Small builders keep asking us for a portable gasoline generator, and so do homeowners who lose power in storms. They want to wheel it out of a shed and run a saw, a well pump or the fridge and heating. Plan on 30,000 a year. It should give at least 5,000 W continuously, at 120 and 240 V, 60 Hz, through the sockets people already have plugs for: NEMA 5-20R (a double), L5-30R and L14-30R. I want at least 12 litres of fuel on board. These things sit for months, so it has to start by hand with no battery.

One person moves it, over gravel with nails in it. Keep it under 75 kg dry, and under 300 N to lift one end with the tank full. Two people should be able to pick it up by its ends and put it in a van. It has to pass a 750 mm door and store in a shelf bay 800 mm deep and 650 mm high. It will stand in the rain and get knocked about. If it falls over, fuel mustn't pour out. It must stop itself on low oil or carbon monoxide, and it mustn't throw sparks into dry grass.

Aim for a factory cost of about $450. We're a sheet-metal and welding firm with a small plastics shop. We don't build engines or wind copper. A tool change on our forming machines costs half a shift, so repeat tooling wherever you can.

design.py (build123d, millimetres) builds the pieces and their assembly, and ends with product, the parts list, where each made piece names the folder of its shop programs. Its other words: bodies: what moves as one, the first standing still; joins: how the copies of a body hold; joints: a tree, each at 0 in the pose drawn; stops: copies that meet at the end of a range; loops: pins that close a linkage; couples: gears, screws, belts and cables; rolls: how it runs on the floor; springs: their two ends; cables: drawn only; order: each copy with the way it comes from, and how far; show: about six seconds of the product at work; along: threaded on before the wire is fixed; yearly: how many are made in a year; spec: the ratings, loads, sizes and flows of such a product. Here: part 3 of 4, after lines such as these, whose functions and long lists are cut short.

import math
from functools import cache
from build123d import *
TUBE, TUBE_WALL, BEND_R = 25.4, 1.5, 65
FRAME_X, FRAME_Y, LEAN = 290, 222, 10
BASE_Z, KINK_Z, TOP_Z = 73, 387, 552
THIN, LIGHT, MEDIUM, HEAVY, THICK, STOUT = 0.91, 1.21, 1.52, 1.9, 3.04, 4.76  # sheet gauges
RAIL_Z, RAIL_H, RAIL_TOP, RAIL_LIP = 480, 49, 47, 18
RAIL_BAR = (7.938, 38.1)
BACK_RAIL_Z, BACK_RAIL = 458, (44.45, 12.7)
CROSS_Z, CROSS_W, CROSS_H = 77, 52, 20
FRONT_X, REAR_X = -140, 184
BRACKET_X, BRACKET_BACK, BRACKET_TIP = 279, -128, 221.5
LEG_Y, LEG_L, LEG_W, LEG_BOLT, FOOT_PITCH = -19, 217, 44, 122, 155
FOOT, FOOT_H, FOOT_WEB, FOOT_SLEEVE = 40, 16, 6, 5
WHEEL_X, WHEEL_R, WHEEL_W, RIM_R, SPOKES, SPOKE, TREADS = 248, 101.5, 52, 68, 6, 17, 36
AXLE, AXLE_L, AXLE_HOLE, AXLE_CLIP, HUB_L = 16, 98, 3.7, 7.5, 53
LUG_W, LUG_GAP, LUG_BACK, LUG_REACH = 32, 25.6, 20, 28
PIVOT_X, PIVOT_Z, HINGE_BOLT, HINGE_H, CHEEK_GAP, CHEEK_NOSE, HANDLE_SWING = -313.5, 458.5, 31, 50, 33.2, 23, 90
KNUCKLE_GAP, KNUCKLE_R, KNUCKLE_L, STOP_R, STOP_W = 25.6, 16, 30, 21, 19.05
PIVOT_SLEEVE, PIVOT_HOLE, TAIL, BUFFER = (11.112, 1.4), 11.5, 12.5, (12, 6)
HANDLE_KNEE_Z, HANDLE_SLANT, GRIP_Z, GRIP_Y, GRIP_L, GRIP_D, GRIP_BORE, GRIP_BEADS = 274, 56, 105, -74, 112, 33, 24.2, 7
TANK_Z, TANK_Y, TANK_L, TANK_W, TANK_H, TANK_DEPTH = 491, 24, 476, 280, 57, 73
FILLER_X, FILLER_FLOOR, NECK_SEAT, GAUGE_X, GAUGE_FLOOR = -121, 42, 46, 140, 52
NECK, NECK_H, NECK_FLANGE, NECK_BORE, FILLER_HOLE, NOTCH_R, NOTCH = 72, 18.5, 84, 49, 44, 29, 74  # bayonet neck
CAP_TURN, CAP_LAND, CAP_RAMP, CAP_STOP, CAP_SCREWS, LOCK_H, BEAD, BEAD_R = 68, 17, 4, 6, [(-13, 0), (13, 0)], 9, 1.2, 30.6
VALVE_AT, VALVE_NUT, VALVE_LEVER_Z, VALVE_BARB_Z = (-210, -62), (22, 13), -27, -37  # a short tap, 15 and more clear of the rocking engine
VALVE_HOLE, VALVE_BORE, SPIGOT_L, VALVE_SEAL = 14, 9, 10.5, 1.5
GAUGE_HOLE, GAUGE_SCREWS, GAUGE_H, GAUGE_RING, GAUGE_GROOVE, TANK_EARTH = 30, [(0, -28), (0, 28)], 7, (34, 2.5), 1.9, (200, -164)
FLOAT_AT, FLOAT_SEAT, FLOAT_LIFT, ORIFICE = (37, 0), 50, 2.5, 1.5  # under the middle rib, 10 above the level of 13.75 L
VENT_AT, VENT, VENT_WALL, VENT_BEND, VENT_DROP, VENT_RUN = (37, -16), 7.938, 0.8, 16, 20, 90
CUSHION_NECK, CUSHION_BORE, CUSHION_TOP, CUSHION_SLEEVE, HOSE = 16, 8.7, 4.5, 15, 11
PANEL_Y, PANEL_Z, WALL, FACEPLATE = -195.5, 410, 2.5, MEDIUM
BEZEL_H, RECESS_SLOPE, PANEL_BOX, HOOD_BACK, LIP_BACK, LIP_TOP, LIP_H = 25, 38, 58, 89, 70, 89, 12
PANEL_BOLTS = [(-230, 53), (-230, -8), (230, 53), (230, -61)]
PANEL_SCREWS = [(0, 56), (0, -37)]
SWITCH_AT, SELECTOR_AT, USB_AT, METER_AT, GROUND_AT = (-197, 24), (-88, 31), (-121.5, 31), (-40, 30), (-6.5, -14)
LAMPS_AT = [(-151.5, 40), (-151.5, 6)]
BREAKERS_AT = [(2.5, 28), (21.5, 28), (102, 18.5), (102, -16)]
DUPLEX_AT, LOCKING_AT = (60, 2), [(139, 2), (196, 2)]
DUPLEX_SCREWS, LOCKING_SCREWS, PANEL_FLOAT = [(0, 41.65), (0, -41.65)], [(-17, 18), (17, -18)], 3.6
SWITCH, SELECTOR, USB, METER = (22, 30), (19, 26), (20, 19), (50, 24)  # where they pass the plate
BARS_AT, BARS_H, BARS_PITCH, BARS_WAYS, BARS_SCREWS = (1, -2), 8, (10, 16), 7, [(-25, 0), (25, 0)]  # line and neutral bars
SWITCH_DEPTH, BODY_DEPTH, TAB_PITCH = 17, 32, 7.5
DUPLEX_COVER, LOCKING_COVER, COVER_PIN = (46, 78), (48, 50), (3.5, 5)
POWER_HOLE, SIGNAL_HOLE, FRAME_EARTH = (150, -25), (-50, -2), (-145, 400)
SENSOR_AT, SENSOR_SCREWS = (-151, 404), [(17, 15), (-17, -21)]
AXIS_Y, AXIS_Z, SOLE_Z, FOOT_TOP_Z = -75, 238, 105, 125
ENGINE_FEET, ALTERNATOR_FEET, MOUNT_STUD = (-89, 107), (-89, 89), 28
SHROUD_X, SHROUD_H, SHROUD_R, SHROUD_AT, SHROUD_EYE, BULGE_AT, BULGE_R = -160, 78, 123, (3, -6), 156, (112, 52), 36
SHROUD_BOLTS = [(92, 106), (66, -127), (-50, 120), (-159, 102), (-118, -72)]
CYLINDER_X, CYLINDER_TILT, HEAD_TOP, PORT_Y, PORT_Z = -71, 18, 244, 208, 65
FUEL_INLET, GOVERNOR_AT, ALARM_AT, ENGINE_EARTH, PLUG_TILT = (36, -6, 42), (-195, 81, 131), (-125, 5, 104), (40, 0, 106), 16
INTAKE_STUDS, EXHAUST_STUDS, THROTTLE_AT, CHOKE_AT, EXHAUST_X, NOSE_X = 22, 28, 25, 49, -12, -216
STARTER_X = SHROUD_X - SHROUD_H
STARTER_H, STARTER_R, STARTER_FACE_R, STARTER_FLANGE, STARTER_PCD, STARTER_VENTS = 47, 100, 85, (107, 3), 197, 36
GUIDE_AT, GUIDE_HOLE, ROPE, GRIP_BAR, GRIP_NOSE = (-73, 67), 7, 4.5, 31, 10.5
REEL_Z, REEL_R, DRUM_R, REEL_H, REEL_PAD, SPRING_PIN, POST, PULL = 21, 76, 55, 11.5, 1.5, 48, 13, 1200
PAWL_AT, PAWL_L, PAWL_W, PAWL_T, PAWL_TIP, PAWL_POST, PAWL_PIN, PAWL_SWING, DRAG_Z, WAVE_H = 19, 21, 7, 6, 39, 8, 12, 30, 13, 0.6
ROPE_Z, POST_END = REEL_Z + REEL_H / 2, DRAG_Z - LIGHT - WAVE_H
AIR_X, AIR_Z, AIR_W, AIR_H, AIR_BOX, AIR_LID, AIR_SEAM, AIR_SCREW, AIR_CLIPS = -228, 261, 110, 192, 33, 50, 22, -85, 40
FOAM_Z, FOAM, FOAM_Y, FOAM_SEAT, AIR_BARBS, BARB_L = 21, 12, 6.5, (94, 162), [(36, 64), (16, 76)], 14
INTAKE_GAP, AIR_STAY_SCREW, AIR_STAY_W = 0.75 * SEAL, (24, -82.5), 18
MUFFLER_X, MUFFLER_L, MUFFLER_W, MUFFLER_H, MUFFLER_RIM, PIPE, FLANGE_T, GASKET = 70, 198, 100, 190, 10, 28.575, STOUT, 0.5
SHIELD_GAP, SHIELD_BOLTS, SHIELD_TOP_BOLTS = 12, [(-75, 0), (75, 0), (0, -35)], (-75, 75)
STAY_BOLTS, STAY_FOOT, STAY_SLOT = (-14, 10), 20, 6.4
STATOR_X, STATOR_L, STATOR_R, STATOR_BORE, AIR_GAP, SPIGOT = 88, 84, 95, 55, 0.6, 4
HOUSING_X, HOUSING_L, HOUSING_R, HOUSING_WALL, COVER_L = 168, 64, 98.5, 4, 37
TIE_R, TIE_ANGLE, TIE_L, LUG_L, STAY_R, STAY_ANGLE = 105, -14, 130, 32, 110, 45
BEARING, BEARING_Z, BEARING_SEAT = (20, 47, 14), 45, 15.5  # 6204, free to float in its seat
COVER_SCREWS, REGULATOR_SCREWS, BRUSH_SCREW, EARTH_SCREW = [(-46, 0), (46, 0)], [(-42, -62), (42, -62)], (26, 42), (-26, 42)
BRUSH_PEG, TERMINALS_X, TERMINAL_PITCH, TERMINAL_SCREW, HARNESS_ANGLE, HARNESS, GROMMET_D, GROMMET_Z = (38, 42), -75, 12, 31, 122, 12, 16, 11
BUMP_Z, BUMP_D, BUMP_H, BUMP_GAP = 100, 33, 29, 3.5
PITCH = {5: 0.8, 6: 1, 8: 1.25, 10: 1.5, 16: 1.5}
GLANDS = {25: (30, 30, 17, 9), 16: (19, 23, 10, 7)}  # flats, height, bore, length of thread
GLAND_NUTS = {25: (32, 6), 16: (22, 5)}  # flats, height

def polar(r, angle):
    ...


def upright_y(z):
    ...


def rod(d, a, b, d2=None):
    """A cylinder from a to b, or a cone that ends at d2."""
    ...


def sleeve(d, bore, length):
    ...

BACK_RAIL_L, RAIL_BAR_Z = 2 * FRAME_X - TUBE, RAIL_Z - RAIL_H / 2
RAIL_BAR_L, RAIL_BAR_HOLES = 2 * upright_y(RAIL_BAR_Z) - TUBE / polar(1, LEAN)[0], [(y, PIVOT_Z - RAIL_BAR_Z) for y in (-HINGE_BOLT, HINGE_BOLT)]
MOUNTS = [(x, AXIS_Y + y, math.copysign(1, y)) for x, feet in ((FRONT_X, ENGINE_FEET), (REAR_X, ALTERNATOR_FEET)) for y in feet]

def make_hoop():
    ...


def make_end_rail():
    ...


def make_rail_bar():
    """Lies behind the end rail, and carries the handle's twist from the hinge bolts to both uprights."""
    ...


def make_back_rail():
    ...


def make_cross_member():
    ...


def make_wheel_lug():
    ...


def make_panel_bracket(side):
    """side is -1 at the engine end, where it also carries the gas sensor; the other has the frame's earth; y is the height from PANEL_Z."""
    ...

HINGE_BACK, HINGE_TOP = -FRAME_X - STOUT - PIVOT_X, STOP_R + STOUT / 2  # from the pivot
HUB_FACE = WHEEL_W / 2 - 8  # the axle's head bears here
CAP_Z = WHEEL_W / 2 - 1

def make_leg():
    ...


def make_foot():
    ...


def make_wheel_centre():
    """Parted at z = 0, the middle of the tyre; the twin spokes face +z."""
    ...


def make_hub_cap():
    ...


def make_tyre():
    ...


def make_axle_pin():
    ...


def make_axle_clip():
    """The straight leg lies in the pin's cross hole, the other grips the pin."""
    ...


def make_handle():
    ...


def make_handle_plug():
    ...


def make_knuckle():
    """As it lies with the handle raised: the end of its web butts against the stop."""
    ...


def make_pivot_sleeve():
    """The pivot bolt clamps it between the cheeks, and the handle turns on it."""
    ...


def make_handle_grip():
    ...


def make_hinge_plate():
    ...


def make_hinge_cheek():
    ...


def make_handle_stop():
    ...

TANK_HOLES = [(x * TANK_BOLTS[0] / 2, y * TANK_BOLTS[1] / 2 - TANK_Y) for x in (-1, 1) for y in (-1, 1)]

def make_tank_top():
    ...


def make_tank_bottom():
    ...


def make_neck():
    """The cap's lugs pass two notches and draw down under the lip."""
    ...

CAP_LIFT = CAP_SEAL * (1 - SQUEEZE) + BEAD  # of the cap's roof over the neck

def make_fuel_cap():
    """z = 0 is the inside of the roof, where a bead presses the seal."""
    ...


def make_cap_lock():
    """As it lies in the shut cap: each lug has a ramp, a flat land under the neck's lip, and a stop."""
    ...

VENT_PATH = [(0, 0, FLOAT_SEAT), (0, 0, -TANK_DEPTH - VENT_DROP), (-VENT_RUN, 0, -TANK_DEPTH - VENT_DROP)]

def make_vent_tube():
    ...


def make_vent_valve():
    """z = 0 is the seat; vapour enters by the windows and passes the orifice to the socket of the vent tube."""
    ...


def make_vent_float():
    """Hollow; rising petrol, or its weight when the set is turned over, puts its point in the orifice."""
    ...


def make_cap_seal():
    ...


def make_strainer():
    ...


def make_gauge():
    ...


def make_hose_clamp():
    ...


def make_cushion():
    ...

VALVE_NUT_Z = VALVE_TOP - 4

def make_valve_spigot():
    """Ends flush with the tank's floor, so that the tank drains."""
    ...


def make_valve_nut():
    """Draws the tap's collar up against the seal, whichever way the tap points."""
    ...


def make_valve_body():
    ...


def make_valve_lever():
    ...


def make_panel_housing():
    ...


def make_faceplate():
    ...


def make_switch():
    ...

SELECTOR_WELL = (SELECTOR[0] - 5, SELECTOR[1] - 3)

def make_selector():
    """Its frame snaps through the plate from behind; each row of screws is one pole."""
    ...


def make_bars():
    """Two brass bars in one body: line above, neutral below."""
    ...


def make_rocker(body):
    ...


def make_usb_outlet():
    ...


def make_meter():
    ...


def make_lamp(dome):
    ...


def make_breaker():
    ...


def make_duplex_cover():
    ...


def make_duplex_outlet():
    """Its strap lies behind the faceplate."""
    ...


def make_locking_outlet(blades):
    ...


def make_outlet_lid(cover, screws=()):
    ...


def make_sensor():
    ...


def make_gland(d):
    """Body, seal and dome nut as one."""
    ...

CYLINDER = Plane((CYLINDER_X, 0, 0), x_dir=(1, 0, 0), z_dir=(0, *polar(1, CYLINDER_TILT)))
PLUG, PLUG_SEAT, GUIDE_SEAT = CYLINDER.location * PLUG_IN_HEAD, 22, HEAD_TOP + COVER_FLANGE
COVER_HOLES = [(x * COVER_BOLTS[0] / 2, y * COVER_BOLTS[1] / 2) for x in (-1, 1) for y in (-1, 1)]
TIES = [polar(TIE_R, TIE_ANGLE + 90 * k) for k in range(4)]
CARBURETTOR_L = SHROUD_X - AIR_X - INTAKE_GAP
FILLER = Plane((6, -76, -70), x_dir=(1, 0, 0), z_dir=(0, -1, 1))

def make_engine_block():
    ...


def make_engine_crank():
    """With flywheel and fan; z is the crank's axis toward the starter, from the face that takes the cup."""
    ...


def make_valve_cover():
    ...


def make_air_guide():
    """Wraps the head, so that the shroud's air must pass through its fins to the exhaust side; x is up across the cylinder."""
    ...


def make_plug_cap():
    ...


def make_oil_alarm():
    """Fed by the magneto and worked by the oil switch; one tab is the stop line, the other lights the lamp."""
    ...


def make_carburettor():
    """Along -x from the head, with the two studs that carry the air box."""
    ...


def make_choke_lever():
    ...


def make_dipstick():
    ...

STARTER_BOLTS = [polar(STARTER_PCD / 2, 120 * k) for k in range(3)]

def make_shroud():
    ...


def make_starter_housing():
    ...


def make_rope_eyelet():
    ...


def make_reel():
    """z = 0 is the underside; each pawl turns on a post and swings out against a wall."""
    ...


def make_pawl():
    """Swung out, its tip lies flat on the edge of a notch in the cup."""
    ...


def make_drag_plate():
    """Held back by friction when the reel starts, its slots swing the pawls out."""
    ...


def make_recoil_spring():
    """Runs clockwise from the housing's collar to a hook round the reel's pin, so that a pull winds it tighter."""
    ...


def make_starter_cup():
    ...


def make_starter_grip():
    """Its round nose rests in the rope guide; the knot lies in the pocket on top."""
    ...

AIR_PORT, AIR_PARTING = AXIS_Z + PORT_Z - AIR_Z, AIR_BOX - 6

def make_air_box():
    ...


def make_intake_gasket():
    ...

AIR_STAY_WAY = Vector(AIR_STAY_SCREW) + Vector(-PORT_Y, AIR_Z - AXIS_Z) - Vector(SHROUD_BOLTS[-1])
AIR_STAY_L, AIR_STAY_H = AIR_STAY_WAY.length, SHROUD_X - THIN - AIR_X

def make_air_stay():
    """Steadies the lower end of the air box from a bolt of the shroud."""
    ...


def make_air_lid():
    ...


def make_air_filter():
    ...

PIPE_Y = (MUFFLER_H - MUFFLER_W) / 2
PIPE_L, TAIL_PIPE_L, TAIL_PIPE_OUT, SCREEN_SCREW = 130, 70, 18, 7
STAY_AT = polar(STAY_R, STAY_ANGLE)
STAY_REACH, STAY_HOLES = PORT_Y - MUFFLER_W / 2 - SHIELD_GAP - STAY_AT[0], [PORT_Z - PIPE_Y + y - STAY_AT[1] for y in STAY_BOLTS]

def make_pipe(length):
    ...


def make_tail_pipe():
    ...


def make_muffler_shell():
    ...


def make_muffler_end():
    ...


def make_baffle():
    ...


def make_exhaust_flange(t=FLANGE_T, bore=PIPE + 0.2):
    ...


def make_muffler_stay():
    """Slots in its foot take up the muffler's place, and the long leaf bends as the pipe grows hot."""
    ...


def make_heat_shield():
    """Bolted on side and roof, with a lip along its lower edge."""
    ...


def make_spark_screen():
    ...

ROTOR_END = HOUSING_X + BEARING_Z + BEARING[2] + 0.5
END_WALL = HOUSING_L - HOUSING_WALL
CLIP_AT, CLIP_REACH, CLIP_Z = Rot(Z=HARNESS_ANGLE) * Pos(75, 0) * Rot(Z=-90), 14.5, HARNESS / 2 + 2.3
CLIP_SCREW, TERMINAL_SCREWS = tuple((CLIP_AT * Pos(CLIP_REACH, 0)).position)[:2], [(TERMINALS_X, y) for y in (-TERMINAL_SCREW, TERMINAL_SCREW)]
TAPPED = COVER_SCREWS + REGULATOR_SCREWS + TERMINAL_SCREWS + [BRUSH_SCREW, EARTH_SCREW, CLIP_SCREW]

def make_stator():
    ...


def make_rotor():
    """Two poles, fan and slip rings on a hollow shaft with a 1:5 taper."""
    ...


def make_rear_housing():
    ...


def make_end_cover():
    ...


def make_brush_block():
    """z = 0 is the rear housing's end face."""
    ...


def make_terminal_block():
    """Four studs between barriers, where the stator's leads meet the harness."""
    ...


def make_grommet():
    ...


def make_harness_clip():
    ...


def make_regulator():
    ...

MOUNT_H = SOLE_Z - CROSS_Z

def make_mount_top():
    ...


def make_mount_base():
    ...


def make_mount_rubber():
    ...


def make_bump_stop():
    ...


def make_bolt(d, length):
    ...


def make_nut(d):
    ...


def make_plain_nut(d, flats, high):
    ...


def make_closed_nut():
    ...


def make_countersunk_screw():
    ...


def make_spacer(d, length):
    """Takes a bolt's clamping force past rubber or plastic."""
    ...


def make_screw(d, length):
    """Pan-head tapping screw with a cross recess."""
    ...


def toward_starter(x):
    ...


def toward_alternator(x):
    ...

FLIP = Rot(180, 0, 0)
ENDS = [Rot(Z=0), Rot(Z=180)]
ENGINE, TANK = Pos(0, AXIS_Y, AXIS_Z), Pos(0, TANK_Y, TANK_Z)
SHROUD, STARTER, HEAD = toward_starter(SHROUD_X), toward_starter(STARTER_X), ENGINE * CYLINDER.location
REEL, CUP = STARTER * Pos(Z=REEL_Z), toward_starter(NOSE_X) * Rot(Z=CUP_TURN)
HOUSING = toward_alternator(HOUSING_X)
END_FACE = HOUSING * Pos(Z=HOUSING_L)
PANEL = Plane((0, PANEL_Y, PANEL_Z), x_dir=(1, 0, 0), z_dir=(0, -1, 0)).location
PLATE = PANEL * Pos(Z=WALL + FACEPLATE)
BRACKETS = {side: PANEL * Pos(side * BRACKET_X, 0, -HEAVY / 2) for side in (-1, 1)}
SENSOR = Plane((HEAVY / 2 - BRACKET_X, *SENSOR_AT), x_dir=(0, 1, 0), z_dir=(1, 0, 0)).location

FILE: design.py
PIVOT = Pos(PIVOT_X, 0, PIVOT_Z)
HINGE = Plane((-FRAME_X, 0, PIVOT_Z), x_dir=(0, -1, 0), z_dir=(-1, 0, 0)).location
AIR = toward_starter(AIR_X) * Pos(-PORT_Y, AIR_Z - AXIS_Z)
CARBURETTOR = toward_starter(SHROUD_X) * Pos(-PORT_Y, PORT_Z)
EXHAUST = toward_alternator(EXHAUST_X) * Pos(PORT_Y, PORT_Z)
MUFFLER = toward_alternator(MUFFLER_X) * Pos(PORT_Y, PORT_Z - PIPE_Y)
OUTLET = MUFFLER * Pos(0, PIPE_Y, MUFFLER_L + TAIL_PIPE_OUT)
SHIELD_AT = MUFFLER * Pos(Z=MUFFLER_L / 2) * Rot(-90, 0, 0)
SHIELD_POSTS = [SHIELD_AT * Pos(MUFFLER_W / 2, y, z) * Rot(Y=90) for y, z in SHIELD_BOLTS] + [SHIELD_AT * Pos(0, y, MUFFLER_H / 2) for y in SHIELD_TOP_BOLTS]
STAY_POSTS = [HOUSING * Pos(*STAY_AT, LUG_L) * Pos(STAY_REACH + SHIELD_GAP, y, STAY_FOOT) * Rot(Y=-90) for y in STAY_HOLES]

GAUGE, VALVE, NECK_AT = TANK * Pos(GAUGE_X, 0, GAUGE_FLOOR), TANK * Pos(*VALVE_AT, -TANK_DEPTH), TANK * Pos(FILLER_X, 0, NECK_SEAT)
FUEL_CAP, FLOAT, VENT_PIPE = NECK_AT * Pos(Z=NECK_H + CAP_LIFT), TANK * Pos(*FLOAT_AT, FLOAT_SEAT), TANK * Pos(*VENT_AT)
TANK_SEATS = [Pos(x, y + TANK_Y, RAIL_Z) for x, y in TANK_HOLES]
HOSE_ENDS = [VALVE * Pos(0, 20, VALVE_BARB_Z) * Rot(X=-90), CARBURETTOR * Plane(FUEL_INLET, z_dir=(26, 22, 0)).location * Pos(Z=-8),
             VENT_PIPE * Pos(*VENT_PATH[-1]) * Rot(Y=-90) * Pos(Z=-10), AIR * Pos(*AIR_BARBS[1], -5) * FLIP]  # z points along the hose
EARTHS = [TANK * Pos(*TANK_EARTH), Pos(BRACKET_X, *FRAME_EARTH) * Rot(Y=90)]
GLAND_SEATS = {d: PANEL * Pos(*hole, -PANEL_BOX) * FLIP for d, hole in ((25, POWER_HOLE), (16, SIGNAL_HOLE))}
BARS, CLIP = PANEL * Pos(*BARS_AT, WALL - PANEL_BOX), END_FACE * CLIP_AT
GROMMET = END_FACE * Rot(Z=HARNESS_ANGLE) * Pos(HOUSING_R - 3.2, 0, GROMMET_Z) * Rot(Y=90)
MOUNTS_AT = [Location((x, y, CROSS_Z), (0, 0, 90 * side)) for x, y, side in MOUNTS]
LUG_TILT = math.degrees(math.atan2(WHEEL_X - FRAME_X + BEND_R, BASE_Z + BEND_R - WHEEL_R))
LUGS = [Pos(WHEEL_X, side * FRAME_Y, WHEEL_R) * Rot(Y=-LUG_TILT) * Rot(Z=90) for side in (-1, 1)]
AXLES = [Pos(WHEEL_X, side * (FRAME_Y + LUG_GAP / 2 + THICK), WHEEL_R) * Rot(X=-90 * side) for side in (-1, 1)]  # on the lugs' outer cheeks
WHEELS = [axle * Pos(Z=3.2 + HUB_L - HUB_FACE) for axle in AXLES]
EYELET = Pos(STARTER_X - ROPE_Z, AXIS_Y - GUIDE_AT[0], AXIS_Z + GUIDE_AT[1])
GRIP = EYELET * Pos(Z=GRIP_NOSE + 0.8) * Rot(X=-35) * Rot(Z=-30)

if __name__ == "__main__":
    def copies(piece, places):
        return [place * piece for place in places]

    def at(frame, points, z=0):
        return [frame * Pos(x, y, z) for x, y in points]

    weld_nut_6, weld_nut_10 = make_plain_nut(6, 11, 5), make_plain_nut(10, 17, 8)
    feet = [Pos(FRONT_X, LEG_Y + y) for y in (-FOOT_PITCH / 2, FOOT_PITCH / 2)]
    leg_bolts = [Pos(FRONT_X, LEG_Y + y, CROSS_Z) for y in (-LEG_BOLT, LEG_BOLT)]

    intake_studs = [(x, AIR_PORT) for x in (-INTAKE_STUDS, INTAKE_STUDS)]
    assembly = Compound(children=[
        *copies(make_hoop(), [end * Pos(X=FRAME_X) for end in ENDS]),  # Hoop
        *copies(make_end_rail(), [end * Pos(-FRAME_X, 0, RAIL_Z) for end in ENDS]),  # End rail
        Pos(HEAVY + RAIL_BAR[0] / 2 - FRAME_X, 0, RAIL_BAR_Z) * make_rail_bar(),  # Rail bar-1
        Pos(0, upright_y(BACK_RAIL_Z), BACK_RAIL_Z) * Rot(X=LEAN) * make_back_rail(),  # Back rail-1
        *copies(make_cross_member(), [Pos(x, 0, CROSS_Z) for x in (FRONT_X, REAR_X)]),  # Cross member
        *copies(make_wheel_lug(), LUGS),  # Wheel lug
        BRACKETS[-1] * make_panel_bracket(-1),  # Sensor bracket-1
        BRACKETS[1] * make_panel_bracket(1),  # Panel bracket-1
        *copies(weld_nut_6, [seat * Pos(Z=-HEAVY) * FLIP for seat in TANK_SEATS] + at(PANEL, PANEL_BOLTS, -HEAVY - 5) + at(SHROUD, STARTER_BOLTS, SHROUD_H - THIN - 5)),  # Weld nut M6
        Pos(REAR_X, AXIS_Y, CROSS_Z - HEAVY) * FLIP * weld_nut_10,  # Weld nut M10-1
        Pos(FRONT_X, LEG_Y, FOOT_H) * Rot(Z=90) * make_leg(),  # Leg-1
        *copies(make_foot(), feet),  # Foot
        *copies(make_spacer(6, FOOT_SLEEVE), [foot * Pos(Z=FOOT_H - FOOT_SLEEVE) for foot in feet]),  # Foot sleeve
        *copies(make_bolt(6, 16), [foot * Pos(Z=FOOT_H - FOOT_SLEEVE) * FLIP for foot in feet]),  # Foot bolt
        *copies(make_nut(6), [foot * Pos(Z=FOOT_H + THICK) for foot in feet]),  # Foot nut
        *copies(make_bolt(8, 16), [place * Pos(Z=-HEAVY - THICK) * FLIP for place in leg_bolts]),  # Leg bolt
        *copies(make_nut(8), leg_bolts),  # Leg nut
        *copies(make_wheel_centre(), WHEELS),  # Wheel centre
        *copies(make_tyre(), WHEELS),  # Tyre
        *copies(make_hub_cap(), [wheel * Pos(Z=CAP_Z) for wheel in WHEELS]),  # Hub cap
        *copies(make_axle_pin(), [wheel * Pos(Z=HUB_FACE + 0.2) for wheel in WHEELS]),  # Axle pin
        *copies(sleeve(30, 17, 3), AXLES),  # Axle washer
        *copies(make_axle_clip(), [wheel * Pos(Z=HUB_FACE + 0.2 + AXLE_CLIP - AXLE_L) for wheel in WHEELS]),  # Axle clip
        PIVOT * make_handle(),  # Handle-1
        PIVOT * Pos(Z=TAIL) * make_handle_plug(),  # Handle plug-1
        PIVOT * Rot(Y=-HANDLE_SWING) * Rot(Z=-90) * make_knuckle(),  # Knuckle-1
        Pos(PIVOT_X, GRIP_Y, GRIP_Z) * Rot(X=-90) * make_handle_grip(),  # Handle grip-1
        HINGE * make_hinge_plate(),  # Hinge plate-1
        *copies(make_hinge_cheek(), [PIVOT * Pos(Y=y) * Rot(X=90) for y in (-CHEEK_GAP / 2, CHEEK_GAP / 2 + THICK)]),  # Hinge cheek
        PIVOT * Pos(HINGE_BACK - STOP_W / 2, 0, STOP_R) * make_handle_stop(),  # Handle stop-1
        HINGE * Pos(0, -19.5, STOUT) * rod(BUFFER[0], (0, 0, 0), (0, 0, BUFFER[1]), BUFFER[0] - 2),  # Handle buffer-1
        *copies(make_bolt(8, 16), at(HINGE, [(-HINGE_BOLT, 0), (HINGE_BOLT, 0)], STOUT)),  # Hinge bolt
        PIVOT * Pos(Y=CHEEK_GAP / 2) * Rot(X=90) * make_pivot_sleeve(),  # Pivot sleeve-1
        PIVOT * Pos(Y=CHEEK_GAP / 2 + THICK) * Rot(X=-90) * make_bolt(8, 50),  # Pivot bolt-1
        PIVOT * Pos(Y=-CHEEK_GAP / 2 - THICK) * Rot(X=90) * make_plain_nut(8, 13, 9),  # Pivot nut-1
        *copies(make_mount_base(), MOUNTS_AT),  # Mount base
        *copies(make_mount_rubber(), MOUNTS_AT),  # Mount rubber
        *copies(make_mount_top(), MOUNTS_AT),  # Mount top
        *copies(make_nut(8), [mount * Pos(MOUNT_STUD, 0, -HEAVY) * FLIP for mount in MOUNTS_AT]),  # Mount nut
        *copies(make_nut(10), [mount * Pos(Z=FOOT_TOP_Z - CROSS_Z) for mount in MOUNTS_AT]),  # Engine nut
        Pos(REAR_X, AXIS_Y, BUMP_Z) * make_bump_stop(),  # Bump stop-1
        Pos(REAR_X, AXIS_Y, CROSS_Z - HEAVY - 8) * FLIP * make_plain_nut(10, 16, 8.4),  # Lock nut-1
        ENGINE * make_engine_block(),  # Engine block-1
        CUP * make_engine_crank(),  # Engine crank-1
        HEAD * Pos(Z=HEAD_TOP) * make_valve_cover(),  # Valve cover-1
        HEAD * Pos(Z=GUIDE_SEAT) * Rot(Z=-90) * make_air_guide(),  # Air guide-1
        *copies(make_bolt(6, 16), at(HEAD, COVER_HOLES, GUIDE_SEAT + LIGHT)),  # Cover bolt
        ENGINE * PLUG * Pos(Z=PLUG_SEAT) * make_plug_cap(),  # Spark plug cap-1
        ENGINE * Pos(*ALARM_AT) * make_oil_alarm(),  # Oil alarm-1
        CARBURETTOR * make_carburettor(),  # Carburettor-1
        CARBURETTOR * Pos(0, 17, CHOKE_AT) * Rot(X=-90) * make_choke_lever(),  # Choke lever-1
        ENGINE * FILLER.location * Pos(Z=34) * make_dipstick(),  # Dipstick-1
        SHROUD * make_shroud(),  # Fan shroud-1
        *copies(make_bolt(6, 10), at(SHROUD, SHROUD_BOLTS[:-1], THIN)),  # Shroud bolt
        CUP * make_starter_cup(),  # Starter cup-1
        CUP * Pos(Z=MEDIUM) * make_nut(16),  # Flywheel nut-1
        STARTER * make_starter_housing(),  # Starter housing-1
        REEL * make_reel(),  # Reel-1
        REEL * Pos(Z=WALL + 0.4) * make_recoil_spring(),  # Recoil spring-1
        *copies(make_pawl(), [REEL * half * Pos(PAWL_AT, 0, -REEL_PAD - PAWL_T - 0.2) for half in ENDS]),  # Pawl
        STARTER * Pos(Z=DRAG_Z - LIGHT) * make_drag_plate(),  # Drag plate-1
        STARTER * Pos(Z=POST_END) * sleeve(14, 8.2, WAVE_H),  # Wave washer-1
        STARTER * Pos(Z=POST_END - 1) * sleeve(15, 5.3, 1),  # Post washer-1
        STARTER * Pos(Z=POST_END - 1) * FLIP * make_screw(4.8, 16),  # Post screw-1
        EYELET * Pos(Z=0.03) * Rot(Y=-1) * make_rope_eyelet(),  # Rope eyelet-1
        GRIP * make_starter_grip(),  # Starter grip-1
        *copies(make_bolt(6, 10), at(STARTER, STARTER_BOLTS, STARTER_FLANGE[1])),  # Starter bolt
        AIR * make_air_box(),  # Air box-1
        AIR * Pos(0, AIR_PORT, -INTAKE_GAP) * make_intake_gasket(),  # Intake gasket-1
        *copies(make_spacer(6, INTAKE_GAP + WALL), at(AIR, intake_studs, -INTAKE_GAP)),  # Intake sleeve
        *copies(make_nut(6), at(AIR, intake_studs, WALL)),  # Intake nut
        SHROUD * Pos(*SHROUD_BOLTS[-1], THIN) * Rot(Z=Vector(1, 0).get_angle(AIR_STAY_WAY)) * make_air_stay(),  # Air stay-1
        SHROUD * Pos(*SHROUD_BOLTS[-1], THIN + STOUT) * make_bolt(6, 16),  # Air stay bolt-1
        AIR * Pos(*AIR_STAY_SCREW) * make_spacer(5, WALL),  # Air box sleeve-1
        AIR * Pos(*AIR_STAY_SCREW, WALL) * make_bolt(5, 10),  # Air box screw-1
        AIR * Pos(Z=FOAM_Z) * make_air_filter(),  # Air filter-1
        AIR * make_air_lid(),  # Air lid-1
        AIR * Pos(0, AIR_SCREW, AIR_BOX + 8) * make_screw(4.2, 19),  # Lid screw-1
        EXHAUST * make_exhaust_flange(GASKET + 0.1, 25),  # Exhaust gasket-1
        EXHAUST * Pos(Z=GASKET) * make_exhaust_flange(),  # Exhaust flange-1
        EXHAUST * Pos(Z=GASKET + 1) * make_pipe(PIPE_L),  # Exhaust pipe-1
        *copies(make_nut(8), at(EXHAUST, [(0, -EXHAUST_STUDS), (0, EXHAUST_STUDS)], GASKET + FLANGE_T)),  # Exhaust nut
        MUFFLER * make_muffler_shell(),  # Muffler shell-1
        *copies(make_muffler_end(), [MUFFLER * Rot(Y=180), MUFFLER * Pos(Z=MUFFLER_L)]),  # Muffler end
        MUFFLER * Pos(Z=MUFFLER_L / 2) * make_baffle(),  # Baffle-1
        OUTLET * Pos(Z=-TAIL_PIPE_L) * make_tail_pipe(),  # Tail pipe-1
        OUTLET * make_spark_screen(),  # Spark screen-1
        OUTLET * Pos(0, PIPE / 2 + 1, -SCREEN_SCREW) * Rot(X=-90) * make_screw(4.2, 9.5),  # Screen screw-1
        HOUSING * Pos(*STAY_AT, LUG_L) * make_muffler_stay(),  # Muffler stay-1
        HOUSING * Pos(*STAY_AT, LUG_L + HEAVY) * make_bolt(8, 20),  # Stay bolt-1
        *copies(sleeve(14, 6, SHIELD_GAP), STAY_POSTS),  # Stay post
        *copies(make_bolt(6, 12), [post * Pos(Z=SHIELD_GAP + HEAVY) for post in STAY_POSTS]),  # Stay screw
        *copies(sleeve(14, 6, SHIELD_GAP), SHIELD_POSTS),  # Shield post
        SHIELD_AT * make_heat_shield(),  # Heat shield-1
        *copies(make_bolt(6, 10), [post * Pos(Z=SHIELD_GAP + THIN) for post in SHIELD_POSTS]),  # Shield bolt
        toward_alternator(STATOR_X) * make_stator(),  # Stator-1
        toward_alternator(0) * make_rotor(),  # Rotor-1
        toward_alternator(ROTOR_END) * make_bolt(10, 235),  # Rotor bolt-1
        HOUSING * Pos(Z=BEARING_Z) * sleeve(28.6, BEARING[0], BEARING[2]),  # Bearing inner ring-1
        HOUSING * Pos(Z=BEARING_Z) * sleeve(BEARING[1], 28.8, BEARING[2]),  # Bearing outer ring-1
        HOUSING * make_rear_housing(),  # Rear housing-1
        *copies(make_bolt(6, TIE_L), at(HOUSING, TIES, LUG_L)),  # Tie bolt
        END_FACE * make_brush_block(),  # Brush block-1
        END_FACE * make_regulator(),  # Regulator-1
        END_FACE * Pos(X=TERMINALS_X) * make_terminal_block(),  # Terminal block-1
        CLIP * make_harness_clip(),  # Harness clip-1
        CLIP * Pos(CLIP_REACH, 0, 1.6) * make_bolt(5, 10),  # Clip screw-1
        GROMMET * make_grommet(),  # Grommet-1
        *copies(make_bolt(5, 10), [END_FACE * Pos(*EARTH_SCREW), ENGINE * Pos(*ENGINE_EARTH)]),  # Earth screw
        END_FACE * make_end_cover(),  # End cover-1
        *copies(make_bolt(5, 16), at(END_FACE, [BRUSH_SCREW, *REGULATOR_SCREWS, *TERMINAL_SCREWS], 3) + at(END_FACE, COVER_SCREWS, WALL)),  # Alternator screw
        TANK * make_tank_top(),  # Tank top-1
        TANK * make_tank_bottom(),  # Tank bottom-1
        NECK_AT * make_neck(),  # Filler neck-1
        VENT_PIPE * make_vent_tube(),  # Vent tube-1
        FLOAT * make_vent_valve(),  # Vent valve-1
        FLOAT * make_vent_float(),  # Vent float-1
        NECK_AT * make_strainer(),  # Strainer-1
        NECK_AT * Pos(Z=NECK_H) * make_cap_seal(),  # Cap seal-1
        FUEL_CAP * make_fuel_cap(),  # Fuel cap-1
        FUEL_CAP * make_cap_lock(),  # Cap lock-1
        *copies(make_screw(3, 8), [place * FLIP for place in at(FUEL_CAP, CAP_SCREWS, -LOCK_H)]),  # Cap screw
        GAUGE * make_gauge(),  # Fuel gauge-1
        GAUGE * Pos(Z=GAUGE_GROOVE / 2) * Torus(sum(GAUGE_RING) / 2, GAUGE_RING[1] / 2),  # Gauge ring-1
        *copies(make_countersunk_screw(), at(GAUGE, GAUGE_SCREWS, GAUGE_H)),  # Gauge screw

        *copies(make_closed_nut(), [place * FLIP for place in at(GAUGE, GAUGE_SCREWS, -THIN)]),  # Gauge nut
        VALVE * make_valve_spigot(),  # Valve spigot-1
        VALVE * Pos(Z=-SPIGOT_L - VALVE_SEAL) * sleeve(14, VALVE_BORE, VALVE_SEAL),  # Valve seal-1
        VALVE * Pos(Z=VALVE_NUT_Z) * make_valve_nut(),  # Valve nut-1
        *copies(make_hose_clamp(), HOSE_ENDS),  # Hose clamp
        VALVE * make_valve_body(),  # Fuel valve-1
        VALVE * make_valve_lever(),  # Fuel lever-1
        *copies(make_cushion(), TANK_SEATS),  # Cushion
        *copies(make_spacer(6, CUSHION_SLEEVE), TANK_SEATS),  # Cushion sleeve
        *copies(sleeve(18, 6.4, 1.6), [seat * Pos(Z=CUSHION_SLEEVE) for seat in TANK_SEATS]),  # Tank washer
        *copies(make_bolt(6, 25), [seat * Pos(Z=CUSHION_SLEEVE + 1.6) for seat in TANK_SEATS]),  # Tank bolt
        PANEL * make_panel_housing(),  # Panel housing-1
        GLAND_SEATS[25] * make_gland(25),  # Power gland-1
        GLAND_SEATS[25] * Pos(Z=-WALL) * FLIP * make_plain_nut(25, *GLAND_NUTS[25]),  # Power gland nut-1
        GLAND_SEATS[16] * make_gland(16),  # Signal gland-1
        GLAND_SEATS[16] * Pos(Z=-WALL) * FLIP * make_plain_nut(16, *GLAND_NUTS[16]),  # Signal gland nut-1
        BARS * make_bars(),  # Bar block-1
        *copies(make_screw(3.5, 9.5), [place * FLIP for place in at(BARS, BARS_SCREWS, -WALL)]),  # Bar screw
        *copies(make_spacer(6, WALL), at(PANEL, PANEL_BOLTS)),  # Panel sleeve
        PANEL * Pos(Z=WALL) * make_faceplate(),  # Faceplate-1
        *copies(make_bolt(6, 12), at(PLATE, PANEL_BOLTS)),  # Panel bolt
        *copies(make_bolt(5, 12), at(PLATE, PANEL_SCREWS)),  # Panel screw
        PLATE * Pos(*SWITCH_AT) * make_switch(),  # Engine switch-1
        PLATE * Pos(*SWITCH_AT) * make_rocker(SWITCH),  # Engine rocker-1
        PLATE * Pos(*SELECTOR_AT) * make_selector(),  # Selector switch-1
        PLATE * Pos(*SELECTOR_AT) * make_rocker(SELECTOR_WELL),  # Selector rocker-1
        PLATE * Pos(*USB_AT) * make_usb_outlet(),  # USB outlet-1
        PLATE * Pos(*METER_AT) * make_meter(),  # Meter-1
        PLATE * Pos(*LAMPS_AT[0]) * make_lamp(4),  # Gas lamp-1
        PLATE * Pos(*LAMPS_AT[1]) * make_lamp(1.2),  # Oil lamp-1
        *copies(make_breaker(), at(PLATE, BREAKERS_AT[:2])),  # Breaker 25 A
        PLATE * Pos(*BREAKERS_AT[2]) * make_breaker(),  # Breaker 20 A-1
        PLATE * Pos(*BREAKERS_AT[3]) * make_breaker(),  # Breaker 30 A-1
        *copies(make_plain_nut(8, 10, 2.5), at(PLATE, BREAKERS_AT)),  # Breaker nut
        PLATE * Pos(*DUPLEX_AT) * make_duplex_outlet(),  # Duplex outlet-1
        PLATE * Pos(*DUPLEX_AT) * make_duplex_cover(),  # Duplex cover-1
        PLATE * Pos(*DUPLEX_AT) * make_outlet_lid(DUPLEX_COVER, DUPLEX_SCREWS),  # Duplex lid-1
        *copies(make_screw(3, 8), [place * FLIP for place in at(PLATE * Pos(*DUPLEX_AT), DUPLEX_SCREWS, -FACEPLATE - LIGHT)]),  # Duplex screw
        PLATE * Pos(*LOCKING_AT[0]) * make_locking_outlet(3),  # Outlet 120 V-1
        PLATE * Pos(*LOCKING_AT[0]) * make_outlet_lid(LOCKING_COVER),  # Lid 120 V-1
        PLATE * Pos(*LOCKING_AT[1]) * make_locking_outlet(4),  # Outlet 240 V-1
        PLATE * Pos(*LOCKING_AT[1]) * make_outlet_lid(LOCKING_COVER),  # Lid 240 V-1
        *copies(make_screw(3, 8), [place * FLIP for centre in LOCKING_AT for place in at(PLATE * Pos(*centre), LOCKING_SCREWS, -FACEPLATE)]),  # Outlet screw
        PLATE * Pos(*GROUND_AT, -FACEPLATE) * FLIP * make_bolt(5, 16),  # Ground stud-1
        *copies(make_nut(5), [PLATE * Pos(*GROUND_AT, z) for z in (0, 5)]),  # Ground nut
        *copies(make_bolt(5, 10), [earth * Pos(Z=half) for earth, half in zip(EARTHS, (THIN, HEAVY / 2))]),  # Earth bolt
        *copies(make_nut(5), [earth * Pos(Z=-half) * FLIP for earth, half in zip(EARTHS, (THIN, HEAVY / 2))]),  # Earth nut
        SENSOR * make_sensor(),  # Gas sensor-1
        *copies(make_screw(3.5, 9.5), [place * FLIP for place in at(SENSOR, SENSOR_SCREWS, -HEAVY)]),  # Sensor screw
    ])


# ---------------------------------------------------------------- Product

def made(folder, material, finish, **more):
    return {"folder": folder, "material": material, "finish": finish, **more}


def bought(name, material, finish, grams=None, **more):
    return {"bought": name, "material": material, "finish": finish, **({"grams": grams} if grams else {}), **more}


def thread(male, d, a, b, pitch=None):
    """From a to b: points, or heights on the piece's z axis."""
    a, b = ([0, 0, end] if isinstance(end, (int, float)) else list(end) for end in (a, b))
    return {"male": male, "d": d, "pitch": pitch or PITCH[d], "from": a, "to": b}


def bolt(d, length, lock=""):
    threaded = 2 * d + (6 if length <= 125 else 12 if length <= 200 else 25)
    return bought(f"hex flange bolt M{d} x {length}, class 8.8, zinc plated, DIN 6921{lock}", "steel, class 8.8", ZINC, threads=[thread(True, d, -max(length - threaded, 0), -length)])


def nut(d):
    return bought(f"serrated flange nut M{d} x {PITCH[d]}, class 8, zinc plated, DIN 6923", "steel, class 8", ZINC, threads=[thread(False, d, 0, d)])


def spacer(d, length):
    return bought(f"steel spacer sleeve {d + 0.4} x {d + 3} x {length:g}, zinc plated", "steel", ZINC)


def gland(d, cables):
    """The gland and its locknut."""
    name = f"nylon gland M{d} x 1.5 with locknut, for cables of {cables} mm"
    return [bought(name, "pa6", BLACK, threads=[thread(male, d, 0, end, 1.5)]) for male, end in ((True, -GLANDS[d][3]), (False, GLAND_NUTS[d][1]))]


def breaker(amps):
    return bought(f"push-to-reset thermal circuit breaker 250 V {amps} A", "bakelite", BLACK, 22, threads=[thread(True, 8, -FACEPLATE, 4, 0.75)])


def plain_nut(name, d, high, finish, pitch=None):
    return bought(name, "steel", finish, threads=[thread(False, d, 0, high, pitch)])


def along_x(male, d, x0, x1, points):
    return [thread(male, d, (x0, y, z), (x1, y, z)) for y, z in points]


def many(name, count, first=1):
    return [f"{name}-{k}" for k in range(first, first + count)]


def put(names, way=None, travel=None, **more):
    return {"put": [names] if isinstance(names, str) else names, **({"from": way, "travel": travel} if way else {}), **more}


def point(frame, x=0, y=0, z=0):
    return [round(v, 3) for v in (frame * Pos(x, y, z)).position]


def cable(d, finish, *points):
    return {"d": d, "finish": finish, "through": [["frame", list(p)] for p in points]}


def tab(at, x=0, y=0, depth=BODY_DEPTH + 7):
    """From a terminal behind the faceplate back into the panel box; x and y count tab pitches."""
    return [point(PLATE * Pos(*at), x * TAB_PITCH, y * TAB_PITCH, -z) for z in (depth, BODY_DEPTH + 16)]


def screw_on(face, pitch, x, y, out=15):
    """From a screw terminal out between its barriers; x and y count pitches."""
    return [point(face, x * pitch[0], y * pitch[1], z) for z in (2, out)]


def link(d, colour, *terminals):
    """Wires from each terminal to the next."""
    return [cable(d, f"{colour} plastic", *a, *b[::-1]) for a, b in zip(terminals, terminals[1:])]


def core(k, d):
    """Five cores lie round a sixth."""
    return polar(d * (k < 5), 72 * k)


def through(size, k, d):
    """Core k on its way in through a gland."""
    return [point(GLAND_SEATS[size], *core(k, d), z) for z in (GLANDS[size][1] + 6, 0, -GLANDS[size][3] - 3)]


def power_lead(k, colour, start, terminal):
    """Core k of the harness: through the clip and the grommet, and in a slack loop inside the frame to the panel."""
    u, v = core(k, 0.85 * POWER)
    out = [point(CLIP, v, y, CLIP_Z - u) for y in (-9, 6)] + [point(GROMMET, u, -v, z) for z in (-4, 4, 16)]
    run = [(240 - u, -122 + v, 362), (205, v - 86, 380 - u)]
    return cable(POWER, f"{colour} plastic", *start, *out, *run, *through(25, k, POWER), *terminal[::-1])


def signal_lead(k, colour, start, terminal):
    return cable(SIGNAL, f"{colour} plastic", *start, (-80, -98, 394 + SIGNAL * k), *through(16, k, SIGNAL), *terminal[::-1])


def hose_clamp(k):
    """It comes on with its hose."""
    return put(f"Hose clamp-{k + 1}", point(Location((0, 0, 0), HOSE_ENDS[k].orientation), z=1), 15)


def hose_end(k):
    """From a barb's root out along the hose."""
    return [point(HOSE_ENDS[k], z=z) for z in (-3, 10, 20)]


def winding(x, y):
    """From the stator's end turns through a window of the rear housing."""
    return [point(HOUSING, x, y, z) for z in (STATOR_L + 22 + STATOR_X - HOUSING_X, HOUSING_L + 10)]


S235, S355, DC01, NYLON = "mild steel S235", "structural steel S355", "steel DC01", "PA6-GF30"
GREY, RED, ZINC, HOT, BLACK, RUBBER = "#3c4045 paint", "#c8372d paint", "zinc steel", "#2b2b2b paint", "#33363a plastic", "black rubber"
TEETH, PATCH = ", serrated", ", with locking patch"  # what locks a bolt that has no nut: on metal, on plastic
X, Y, Z, MX, MY, MZ = [1, 0, 0], [0, 1, 0], [0, 0, 1], [-1, 0, 0], [0, -1, 0], [0, 0, -1]
ENGINE_NAME = "bare petrol engine 322 cc, 7.5 kW at 3600 rpm, four-stroke OHV with governor, magneto and oil alarm, tapered shaft and stator bell"
ALTERNATOR_NAME = "wound stator and rotor set 190 x 84, two poles, 6 kW, 120/240 V 60 Hz, with fan and slip rings"
MOUNT_NAME, VALVE_NAME = "inclined rubber vibration mount for generators, studs M10 and M8", "fuel tap with union nut M16 x 1.5, sediment bowl and hose barb"
SWITCH_NAME, SELECTOR_NAME = "snap-in rocker switch 16 A, rim 32 x 25, for a cut-out 30.2 x 22.2", "two-pole changeover rocker switch 120/240 V 30 A, body 39 x 32 behind the panel, six M4 screw terminals"
L5_NAME, L14_NAME = (f"panel outlet NEMA {kind} with screw terminals and hinged flap" for kind in ("L5-30R 125 V 30 A", "L14-30R 125/250 V 30 A"))
DUPLEX_NAME, FLOAT_NAME = "cover frame with hinged flap for a GFCI outlet", "weld-on stainless roll-over float valve for an 8 mm tube, 1.5 mm orifice, with pressure and vacuum relief"
CRANK_AXIS, OUTWARD = [0, AXIS_Y, AXIS_Z], [0, *polar(1, CYLINDER_TILT)]
PULL_WAY = Vector(-0.5, -0.75, 0.43).normalized()
PULL_TURN = math.degrees(1 / (DRUM_R + ROPE / 2))  # of the reel for each mm of rope; the rope piles up three layers deep

pieces = {
    "Hoop": made("hoop", S235, GREY), "End rail": made("end_rail", S235, GREY), "Back rail": made("back_rail", S235, GREY),
    "Rail bar": made("rail_bar", S355, GREY, threads=along_x(False, 8, -RAIL_BAR[0] / 2, RAIL_BAR[0] / 2, RAIL_BAR_HOLES)),
    "Cross member": made("cross_member", S235, GREY), "Wheel lug": made("wheel_lug", S235, GREY),
    "Sensor bracket": made("sensor_bracket", S235, GREY), "Panel bracket": made("panel_bracket", S235, GREY),
    "Leg": made("leg", S355, GREY), "Foot": made("foot", "rubber NR", RUBBER),
    "Wheel centre": made("wheel_centre", "PP", "#8d9196 plastic"), "Hub cap": made("hub_cap", "PP", "#8d9196 plastic"),
    "Axle pin": made("axle_pin", "cold-heading steel C10C", ZINC),
    "Handle": made("handle", S355, GREY), "Knuckle": made("knuckle", S355, GREY), "Handle grip": made("handle_grip", "rubber EPDM", RUBBER),
    "Hinge plate": made("hinge_plate", S355, GREY), "Hinge cheek": made("hinge_cheek", S355, GREY), "Handle stop": made("handle_stop", S355, GREY),
    "Pivot sleeve": made("pivot_sleeve", S355, ZINC),
    "Fan shroud": made("fan_shroud", DC01, RED), "Air guide": made("air_guide", "galvanised steel DX51D", ZINC), "Starter cup": made("starter_cup", DC01, ZINC),
    "Starter housing": made("starter_housing", NYLON, "#55595e plastic"), "Reel": made("reel", NYLON, "white plastic"), "Pawl": made("pawl", "sintered steel", "steel"),
    "Drag plate": made("drag_plate", DC01, ZINC), "Starter grip": made("starter_grip", "rubber EPDM", RUBBER),  # the grip is of a hard grade, 90 Shore A
    "Air box": made("air_box", "PP", BLACK), "Air lid": made("air_lid", "PP", "#55595e plastic"),
    "Air filter": made("air_filter", "foam", "yellow foam"),  # oiled open-cell polyester foam, which bears petrol
    "Intake gasket": made("intake_gasket", "rubber NBR", RUBBER),
    "Air stay": made("air_stay", S235, ZINC, threads=[thread(False, 5, (AIR_STAY_L, 0, AIR_STAY_H - STOUT), (AIR_STAY_L, 0, AIR_STAY_H))]),
    "Exhaust flange": made("exhaust_flange", S235, HOT), "Exhaust pipe": made("exhaust_pipe", S235, HOT), "Tail pipe": made("tail_pipe", S235, HOT),
    "Muffler shell": made("muffler_shell", DC01, HOT), "Muffler end": made("muffler_end", DC01, HOT), "Baffle": made("baffle", DC01, HOT),
    "Muffler stay": made("muffler_stay", S235, ZINC), "Heat shield": made("heat_shield", "galvanised steel DX51D", ZINC),
    "Rear housing": made("rear_housing", "aluminium A380", "aluminium",
                         threads=[thread(False, 8, (*STAY_AT, 0), (*STAY_AT, LUG_L))] + [thread(False, 5, (*p, END_WALL - 9), (*p, HOUSING_L)) for p in TAPPED]),
    "End cover": made("end_cover", "PA6 V0", BLACK),
    "Tank top": made("tank_top", DC01, RED), "Tank bottom": made("tank_bottom", DC01, RED), "Vent tube": made("vent_tube", S235, RED),
    "Filler neck": made("filler_neck", DC01, RED), "Fuel cap": made("fuel_cap", "PA6", BLACK), "Cap lock": made("cap_lock", "acetal (POM)", "white plastic"),
    "Cap seal": made("cap_seal", "rubber NBR", RUBBER), "Cushion": made("cushion", "rubber NBR", RUBBER),  # the seal is of a soft grade, 40 Shore A
    "Panel housing": made("panel_housing", "PP V0", "#55595e plastic"), "Faceplate": made("faceplate", S235, "#c9ccd0 paint"),

    "Engine block": bought(ENGINE_NAME, "cast aluminium", "aluminium", 13500,
                           threads=along_x(False, 6, SHROUD_X, SHROUD_X + 12, [(-u, v) for u, v in SHROUD_BOLTS]) + along_x(False, 6, STATOR_X - 20, STATOR_X + SPIGOT, TIES)
                           + along_x(True, 8, EXHAUST_X, EXHAUST_X + 17, [(PORT_Y, PORT_Z + z) for z in (-EXHAUST_STUDS, EXHAUST_STUDS)])
                           + [thread(False, 6, *[point(CYLINDER.location, x, y, HEAD_TOP - z) for z in (0, 14)]) for x, y in COVER_HOLES]
                           + [thread(False, 5, ENGINE_EARTH, point(Pos(*ENGINE_EARTH), z=-12))]),
    "Engine crank": bought(ENGINE_NAME, "forged steel", "steel", 8000, threads=[thread(True, 16, 0, 19), thread(False, 10, NOSE_X - 18, NOSE_X + 10)]),
    "Valve cover": bought(ENGINE_NAME, "cast aluminium", "aluminium", 300), "Spark plug cap": bought(ENGINE_NAME, "bakelite", BLACK, 80),
    "Carburettor": bought(ENGINE_NAME, "cast aluminium", "aluminium", 600,
                          threads=[thread(True, 6, (x, 0, CARBURETTOR_L), (x, 0, CARBURETTOR_L + 12)) for x in (-INTAKE_STUDS, INTAKE_STUDS)]),
    "Choke lever": bought(ENGINE_NAME, "nylon", BLACK, 10), "Oil alarm": bought(ENGINE_NAME, "nylon", BLACK, 30),
    "Dipstick": bought(ENGINE_NAME, "nylon", "yellow plastic", 20),  # it unscrews, and its blade is left out
    "Stator": bought(ALTERNATOR_NAME, "steel", "#6f7479 paint", 12500), "Rotor": bought(ALTERNATOR_NAME, "steel", "copper", 7000),
    "Bearing inner ring": {"bought": "BEARING 6204"}, "Bearing outer ring": {"bought": "BEARING 6204"},
    "Brush block": bought("carbon brush block with locating peg, two sprung brushes", "bakelite", BLACK, 25),
    "Regulator": bought("automatic voltage regulator for 5 to 7 kW brushed generators, potted", "nylon", BLACK, 180),
    "Terminal block": bought("terminal block with four M5 studs and barriers, 300 V 40 A", "bakelite", BLACK, 45),
    "Bar block": bought("two-pole distribution block, 2 x 7 screw terminals M4 on brass bars, 300 V 63 A", "pa66", BLACK, 60),
    "Harness clip": bought("rubber-lined P-clip 12 x 12, hole M5", "steel and rubber", ZINC, 8), "Grommet": bought("rubber grommet, bore 12, for a 16 mm hole in a 3 mm wall", "rubber EPDM", RUBBER),
    "Recoil spring": bought("recoil starter spiral spring 8 x 0.6 x 2000, wound in a keeper, hooked at both ends, 0.45 Nm as fitted", "spring steel", "blackened steel"),
    "Rope eyelet": bought("rope guide eyelet 6 mm, rim 11, nickel-plated steel", "steel", "steel", set=True),
    "Mount base": bought(MOUNT_NAME, "steel", ZINC, threads=[thread(True, 8, (MOUNT_STUD, 0, 0), (MOUNT_STUD, 0, -14))]),
    "Mount rubber": bought(MOUNT_NAME, "rubber NR", RUBBER), "Mount top": bought(MOUNT_NAME, "steel", ZINC, threads=[thread(True, 10, MOUNT_H, MOUNT_H + 36)]),
    "Bump stop": bought("rubber buffer 33 x 29 with stud M10 x 45", "steel and rubber", RUBBER, 55, threads=[thread(True, 10, 0, -45)]),
    "Tyre": bought("flat-free tyre 8 x 2 inch with centring groove", "rubber", RUBBER, 650), "Handle buffer": bought("stick-on rubber buffer 12 x 6", "rubber", RUBBER),
    "Handle plug": bought("push-in rubber plug for a 25.4 x 1.5 tube, thin head", "rubber EPDM", RUBBER),
    "Exhaust gasket": bought("exhaust gasket of beaded spring steel, 0.6 over the bead, 25 mm port", "stainless spring steel 301", "stainless steel", 5, flexible=True),
    "Spark screen": bought("spark arrester cap with 0.5 mm mesh for a 28.6 mm pipe", "stainless steel 304", "stainless steel"),
    **dict.fromkeys(("Shield post", "Stay post"), bought("weld boss M6, 14 x 12", "steel", HOT, threads=[thread(False, 6, 0, SHIELD_GAP)])),
    "Strainer": bought("fuel filler strainer 44 mm", "nylon", "white plastic", 12), "Fuel gauge": bought("float fuel gauge for two screws M5, with O-ring groove", "nylon", "#8d9196 plastic", 70),
    "Gauge ring": {"bought": "ORING 34x2.5", "material": "rubber NBR"}, "Gauge screw": {"bought": "ISO10642 M5x16"},
    "Gauge nut": plain_nut("closed weld nut M5 with ring projection, 11 x 12", 5, 10, RED),
    "Vent valve": bought(FLOAT_NAME, "stainless steel 304", "stainless steel", 14), "Vent float": bought(FLOAT_NAME, "stainless steel 304", "stainless steel", 0.8),  # the reliefs are left out
    "Valve spigot": bought("weld spigot M16 x 1.5 for a fuel tap, bore 9", "steel", RED, threads=[thread(True, 16, -1.5, -SPIGOT_L)]),
    "Valve seal": bought("flat nitrile sealing washer 9 x 14 x 1.5", "rubber NBR", RUBBER), "Valve nut": bought(VALVE_NAME, "steel", ZINC, 20, threads=[thread(False, 16, 2, VALVE_NUT[1])]),
    "Hose clamp": bought("spring band clamp for an 11 mm hose", "spring steel", ZINC),
    "Fuel valve": bought(VALVE_NAME, "zinc", "zinc", 70), "Fuel lever": bought(VALVE_NAME, "acetal (POM)", BLACK, 8),
    "Engine switch": bought(SWITCH_NAME, "pa66", BLACK, 12), "Engine rocker": bought(SWITCH_NAME, "pa66", "red plastic", 4),
    "Selector switch": bought(SELECTOR_NAME, "pa66", BLACK, 45), "Selector rocker": bought(SELECTOR_NAME, "pa66", BLACK, 3),
    "USB outlet": bought("snap-in USB-A and USB-C outlet 5 V 3.6 A, 120 V input", "pa66", BLACK, 20),
    "Meter": bought("snap-in volt, hertz and hour meter 120 V", "pa66", BLACK, 40),
    "Gas lamp": bought("snap-in LED indicator lamp 12 mm", "PC", "red", 4), "Oil lamp": bought("snap-in LED indicator lamp 12 mm", "PC", "yellow", 4),
    **{f"Breaker {amps} A": breaker(amps) for amps in (20, 25, 30)},

    "Duplex outlet": bought("outlet NEMA 5-20R duplex GFCI 125 V 20 A with screw terminals", "pa66", BLACK, 110),
    "Duplex cover": bought(DUPLEX_NAME, "pa66", BLACK, 8), "Duplex lid": bought(DUPLEX_NAME, "pa66", BLACK, 15),
    "Outlet 120 V": bought(L5_NAME, "pa66", BLACK, 80), "Lid 120 V": bought(L5_NAME, "pa66", BLACK, 10),
    "Outlet 240 V": bought(L14_NAME, "pa66", BLACK, 90), "Lid 240 V": bought(L14_NAME, "pa66", BLACK, 10),
    **dict(zip(("Power gland", "Power gland nut", "Signal gland", "Signal gland nut"), gland(25, "9 to 17") + gland(16, "4.5 to 10"))),
    "Gas sensor": bought("carbon monoxide shut-off module with its CR2032 cell", "ABS", BLACK, 45),

    "Foot bolt": bolt(6, 16), "Leg bolt": bolt(8, 16), "Pivot bolt": bolt(8, 50), "Ground stud": bolt(5, 16), "Earth bolt": bolt(5, 10),
    "Hinge bolt": bolt(8, 16, TEETH), "Shroud bolt": bolt(6, 10, TEETH), "Air stay bolt": bolt(6, 16, TEETH), "Stay bolt": bolt(8, 20, TEETH), "Shield bolt": bolt(6, 10, TEETH),
    "Rotor bolt": bolt(10, 235, TEETH), "Tie bolt": bolt(6, TIE_L, TEETH), "Panel bolt": bolt(6, 12, TEETH), "Earth screw": bolt(5, 10, TEETH),
    "Cover bolt": bolt(6, 16, TEETH), "Stay screw": bolt(6, 12, TEETH), "Clip screw": bolt(5, 10, TEETH),
    "Starter bolt": bolt(6, 10, PATCH), "Air box screw": bolt(5, 10, PATCH), "Alternator screw": bolt(5, 16, PATCH), "Tank bolt": bolt(6, 25, PATCH),
    "Panel screw": bought("hex flange thread-forming screw 5 x 12 for plastics", "steel", ZINC, threads=[thread(True, 5, 0, -12, -1.8)]),
    "Foot nut": nut(6), "Leg nut": nut(8), "Mount nut": nut(8), "Engine nut": nut(10), "Flywheel nut": nut(16), "Intake nut": nut(6), "Exhaust nut": nut(8), "Ground nut": nut(5), "Earth nut": nut(5),
    "Weld nut M6": plain_nut("hex weld nut M6, DIN 929", 6, 5, GREY), "Weld nut M10": plain_nut("hex weld nut M10, DIN 929", 10, 8, GREY),
    "Breaker nut": plain_nut("panel nut M8 x 0.75", 8, 2.5, ZINC, 0.75),
    "Pivot nut": {"bought": "ISO7040 M8"}, "Lock nut": {"bought": "ISO4032 M10"},
    "Post screw": {"bought": "TAPPING 4.8x16"}, "Lid screw": {"bought": "TAPPING 4.2x19"}, "Outlet screw": {"bought": "TAPPING 3x8"}, "Sensor screw": {"bought": "TAPPING 3.5x9.5"},
    "Duplex screw": {"bought": "TAPPING 3x8"}, "Cap screw": {"bought": "TAPPING 3x8"}, "Bar screw": {"bought": "TAPPING 3.5x9.5"},
    "Screen screw": {"bought": "TAPPING 4.2x9.5"}, "Axle washer": {"bought": "ISO7089 M16"},
    "Wave washer": bought("wave spring washer 8 x 14 x 0.15, for 8 mm shaft, 25 N", "spring steel", "steel", flexible=True),  # 1.08 high when free
    "Post washer": bought("large washer ISO7093 M5, 15 x 1", "steel", ZINC), "Tank washer": bought("large washer ISO7093 M6, 18 x 1.6", "steel", ZINC),
    "Cushion sleeve": spacer(6, CUSHION_SLEEVE), "Foot sleeve": spacer(6, FOOT_SLEEVE), "Intake sleeve": spacer(6, INTAKE_GAP + WALL),
    "Panel sleeve": spacer(6, WALL), "Air box sleeve": spacer(5, WALL),
    "Axle clip": bought("R-clip 3.2 mm, for 12 to 16 mm pin, DIN11024, zinc-plated", "spring steel", ZINC, flexible=True),
}


def pairs(names, others, how):
    """Joins each copy to its partner, or all of them to one."""
    return [[a, others if isinstance(others, str) else others[k], how] for k, a in enumerate(names)]
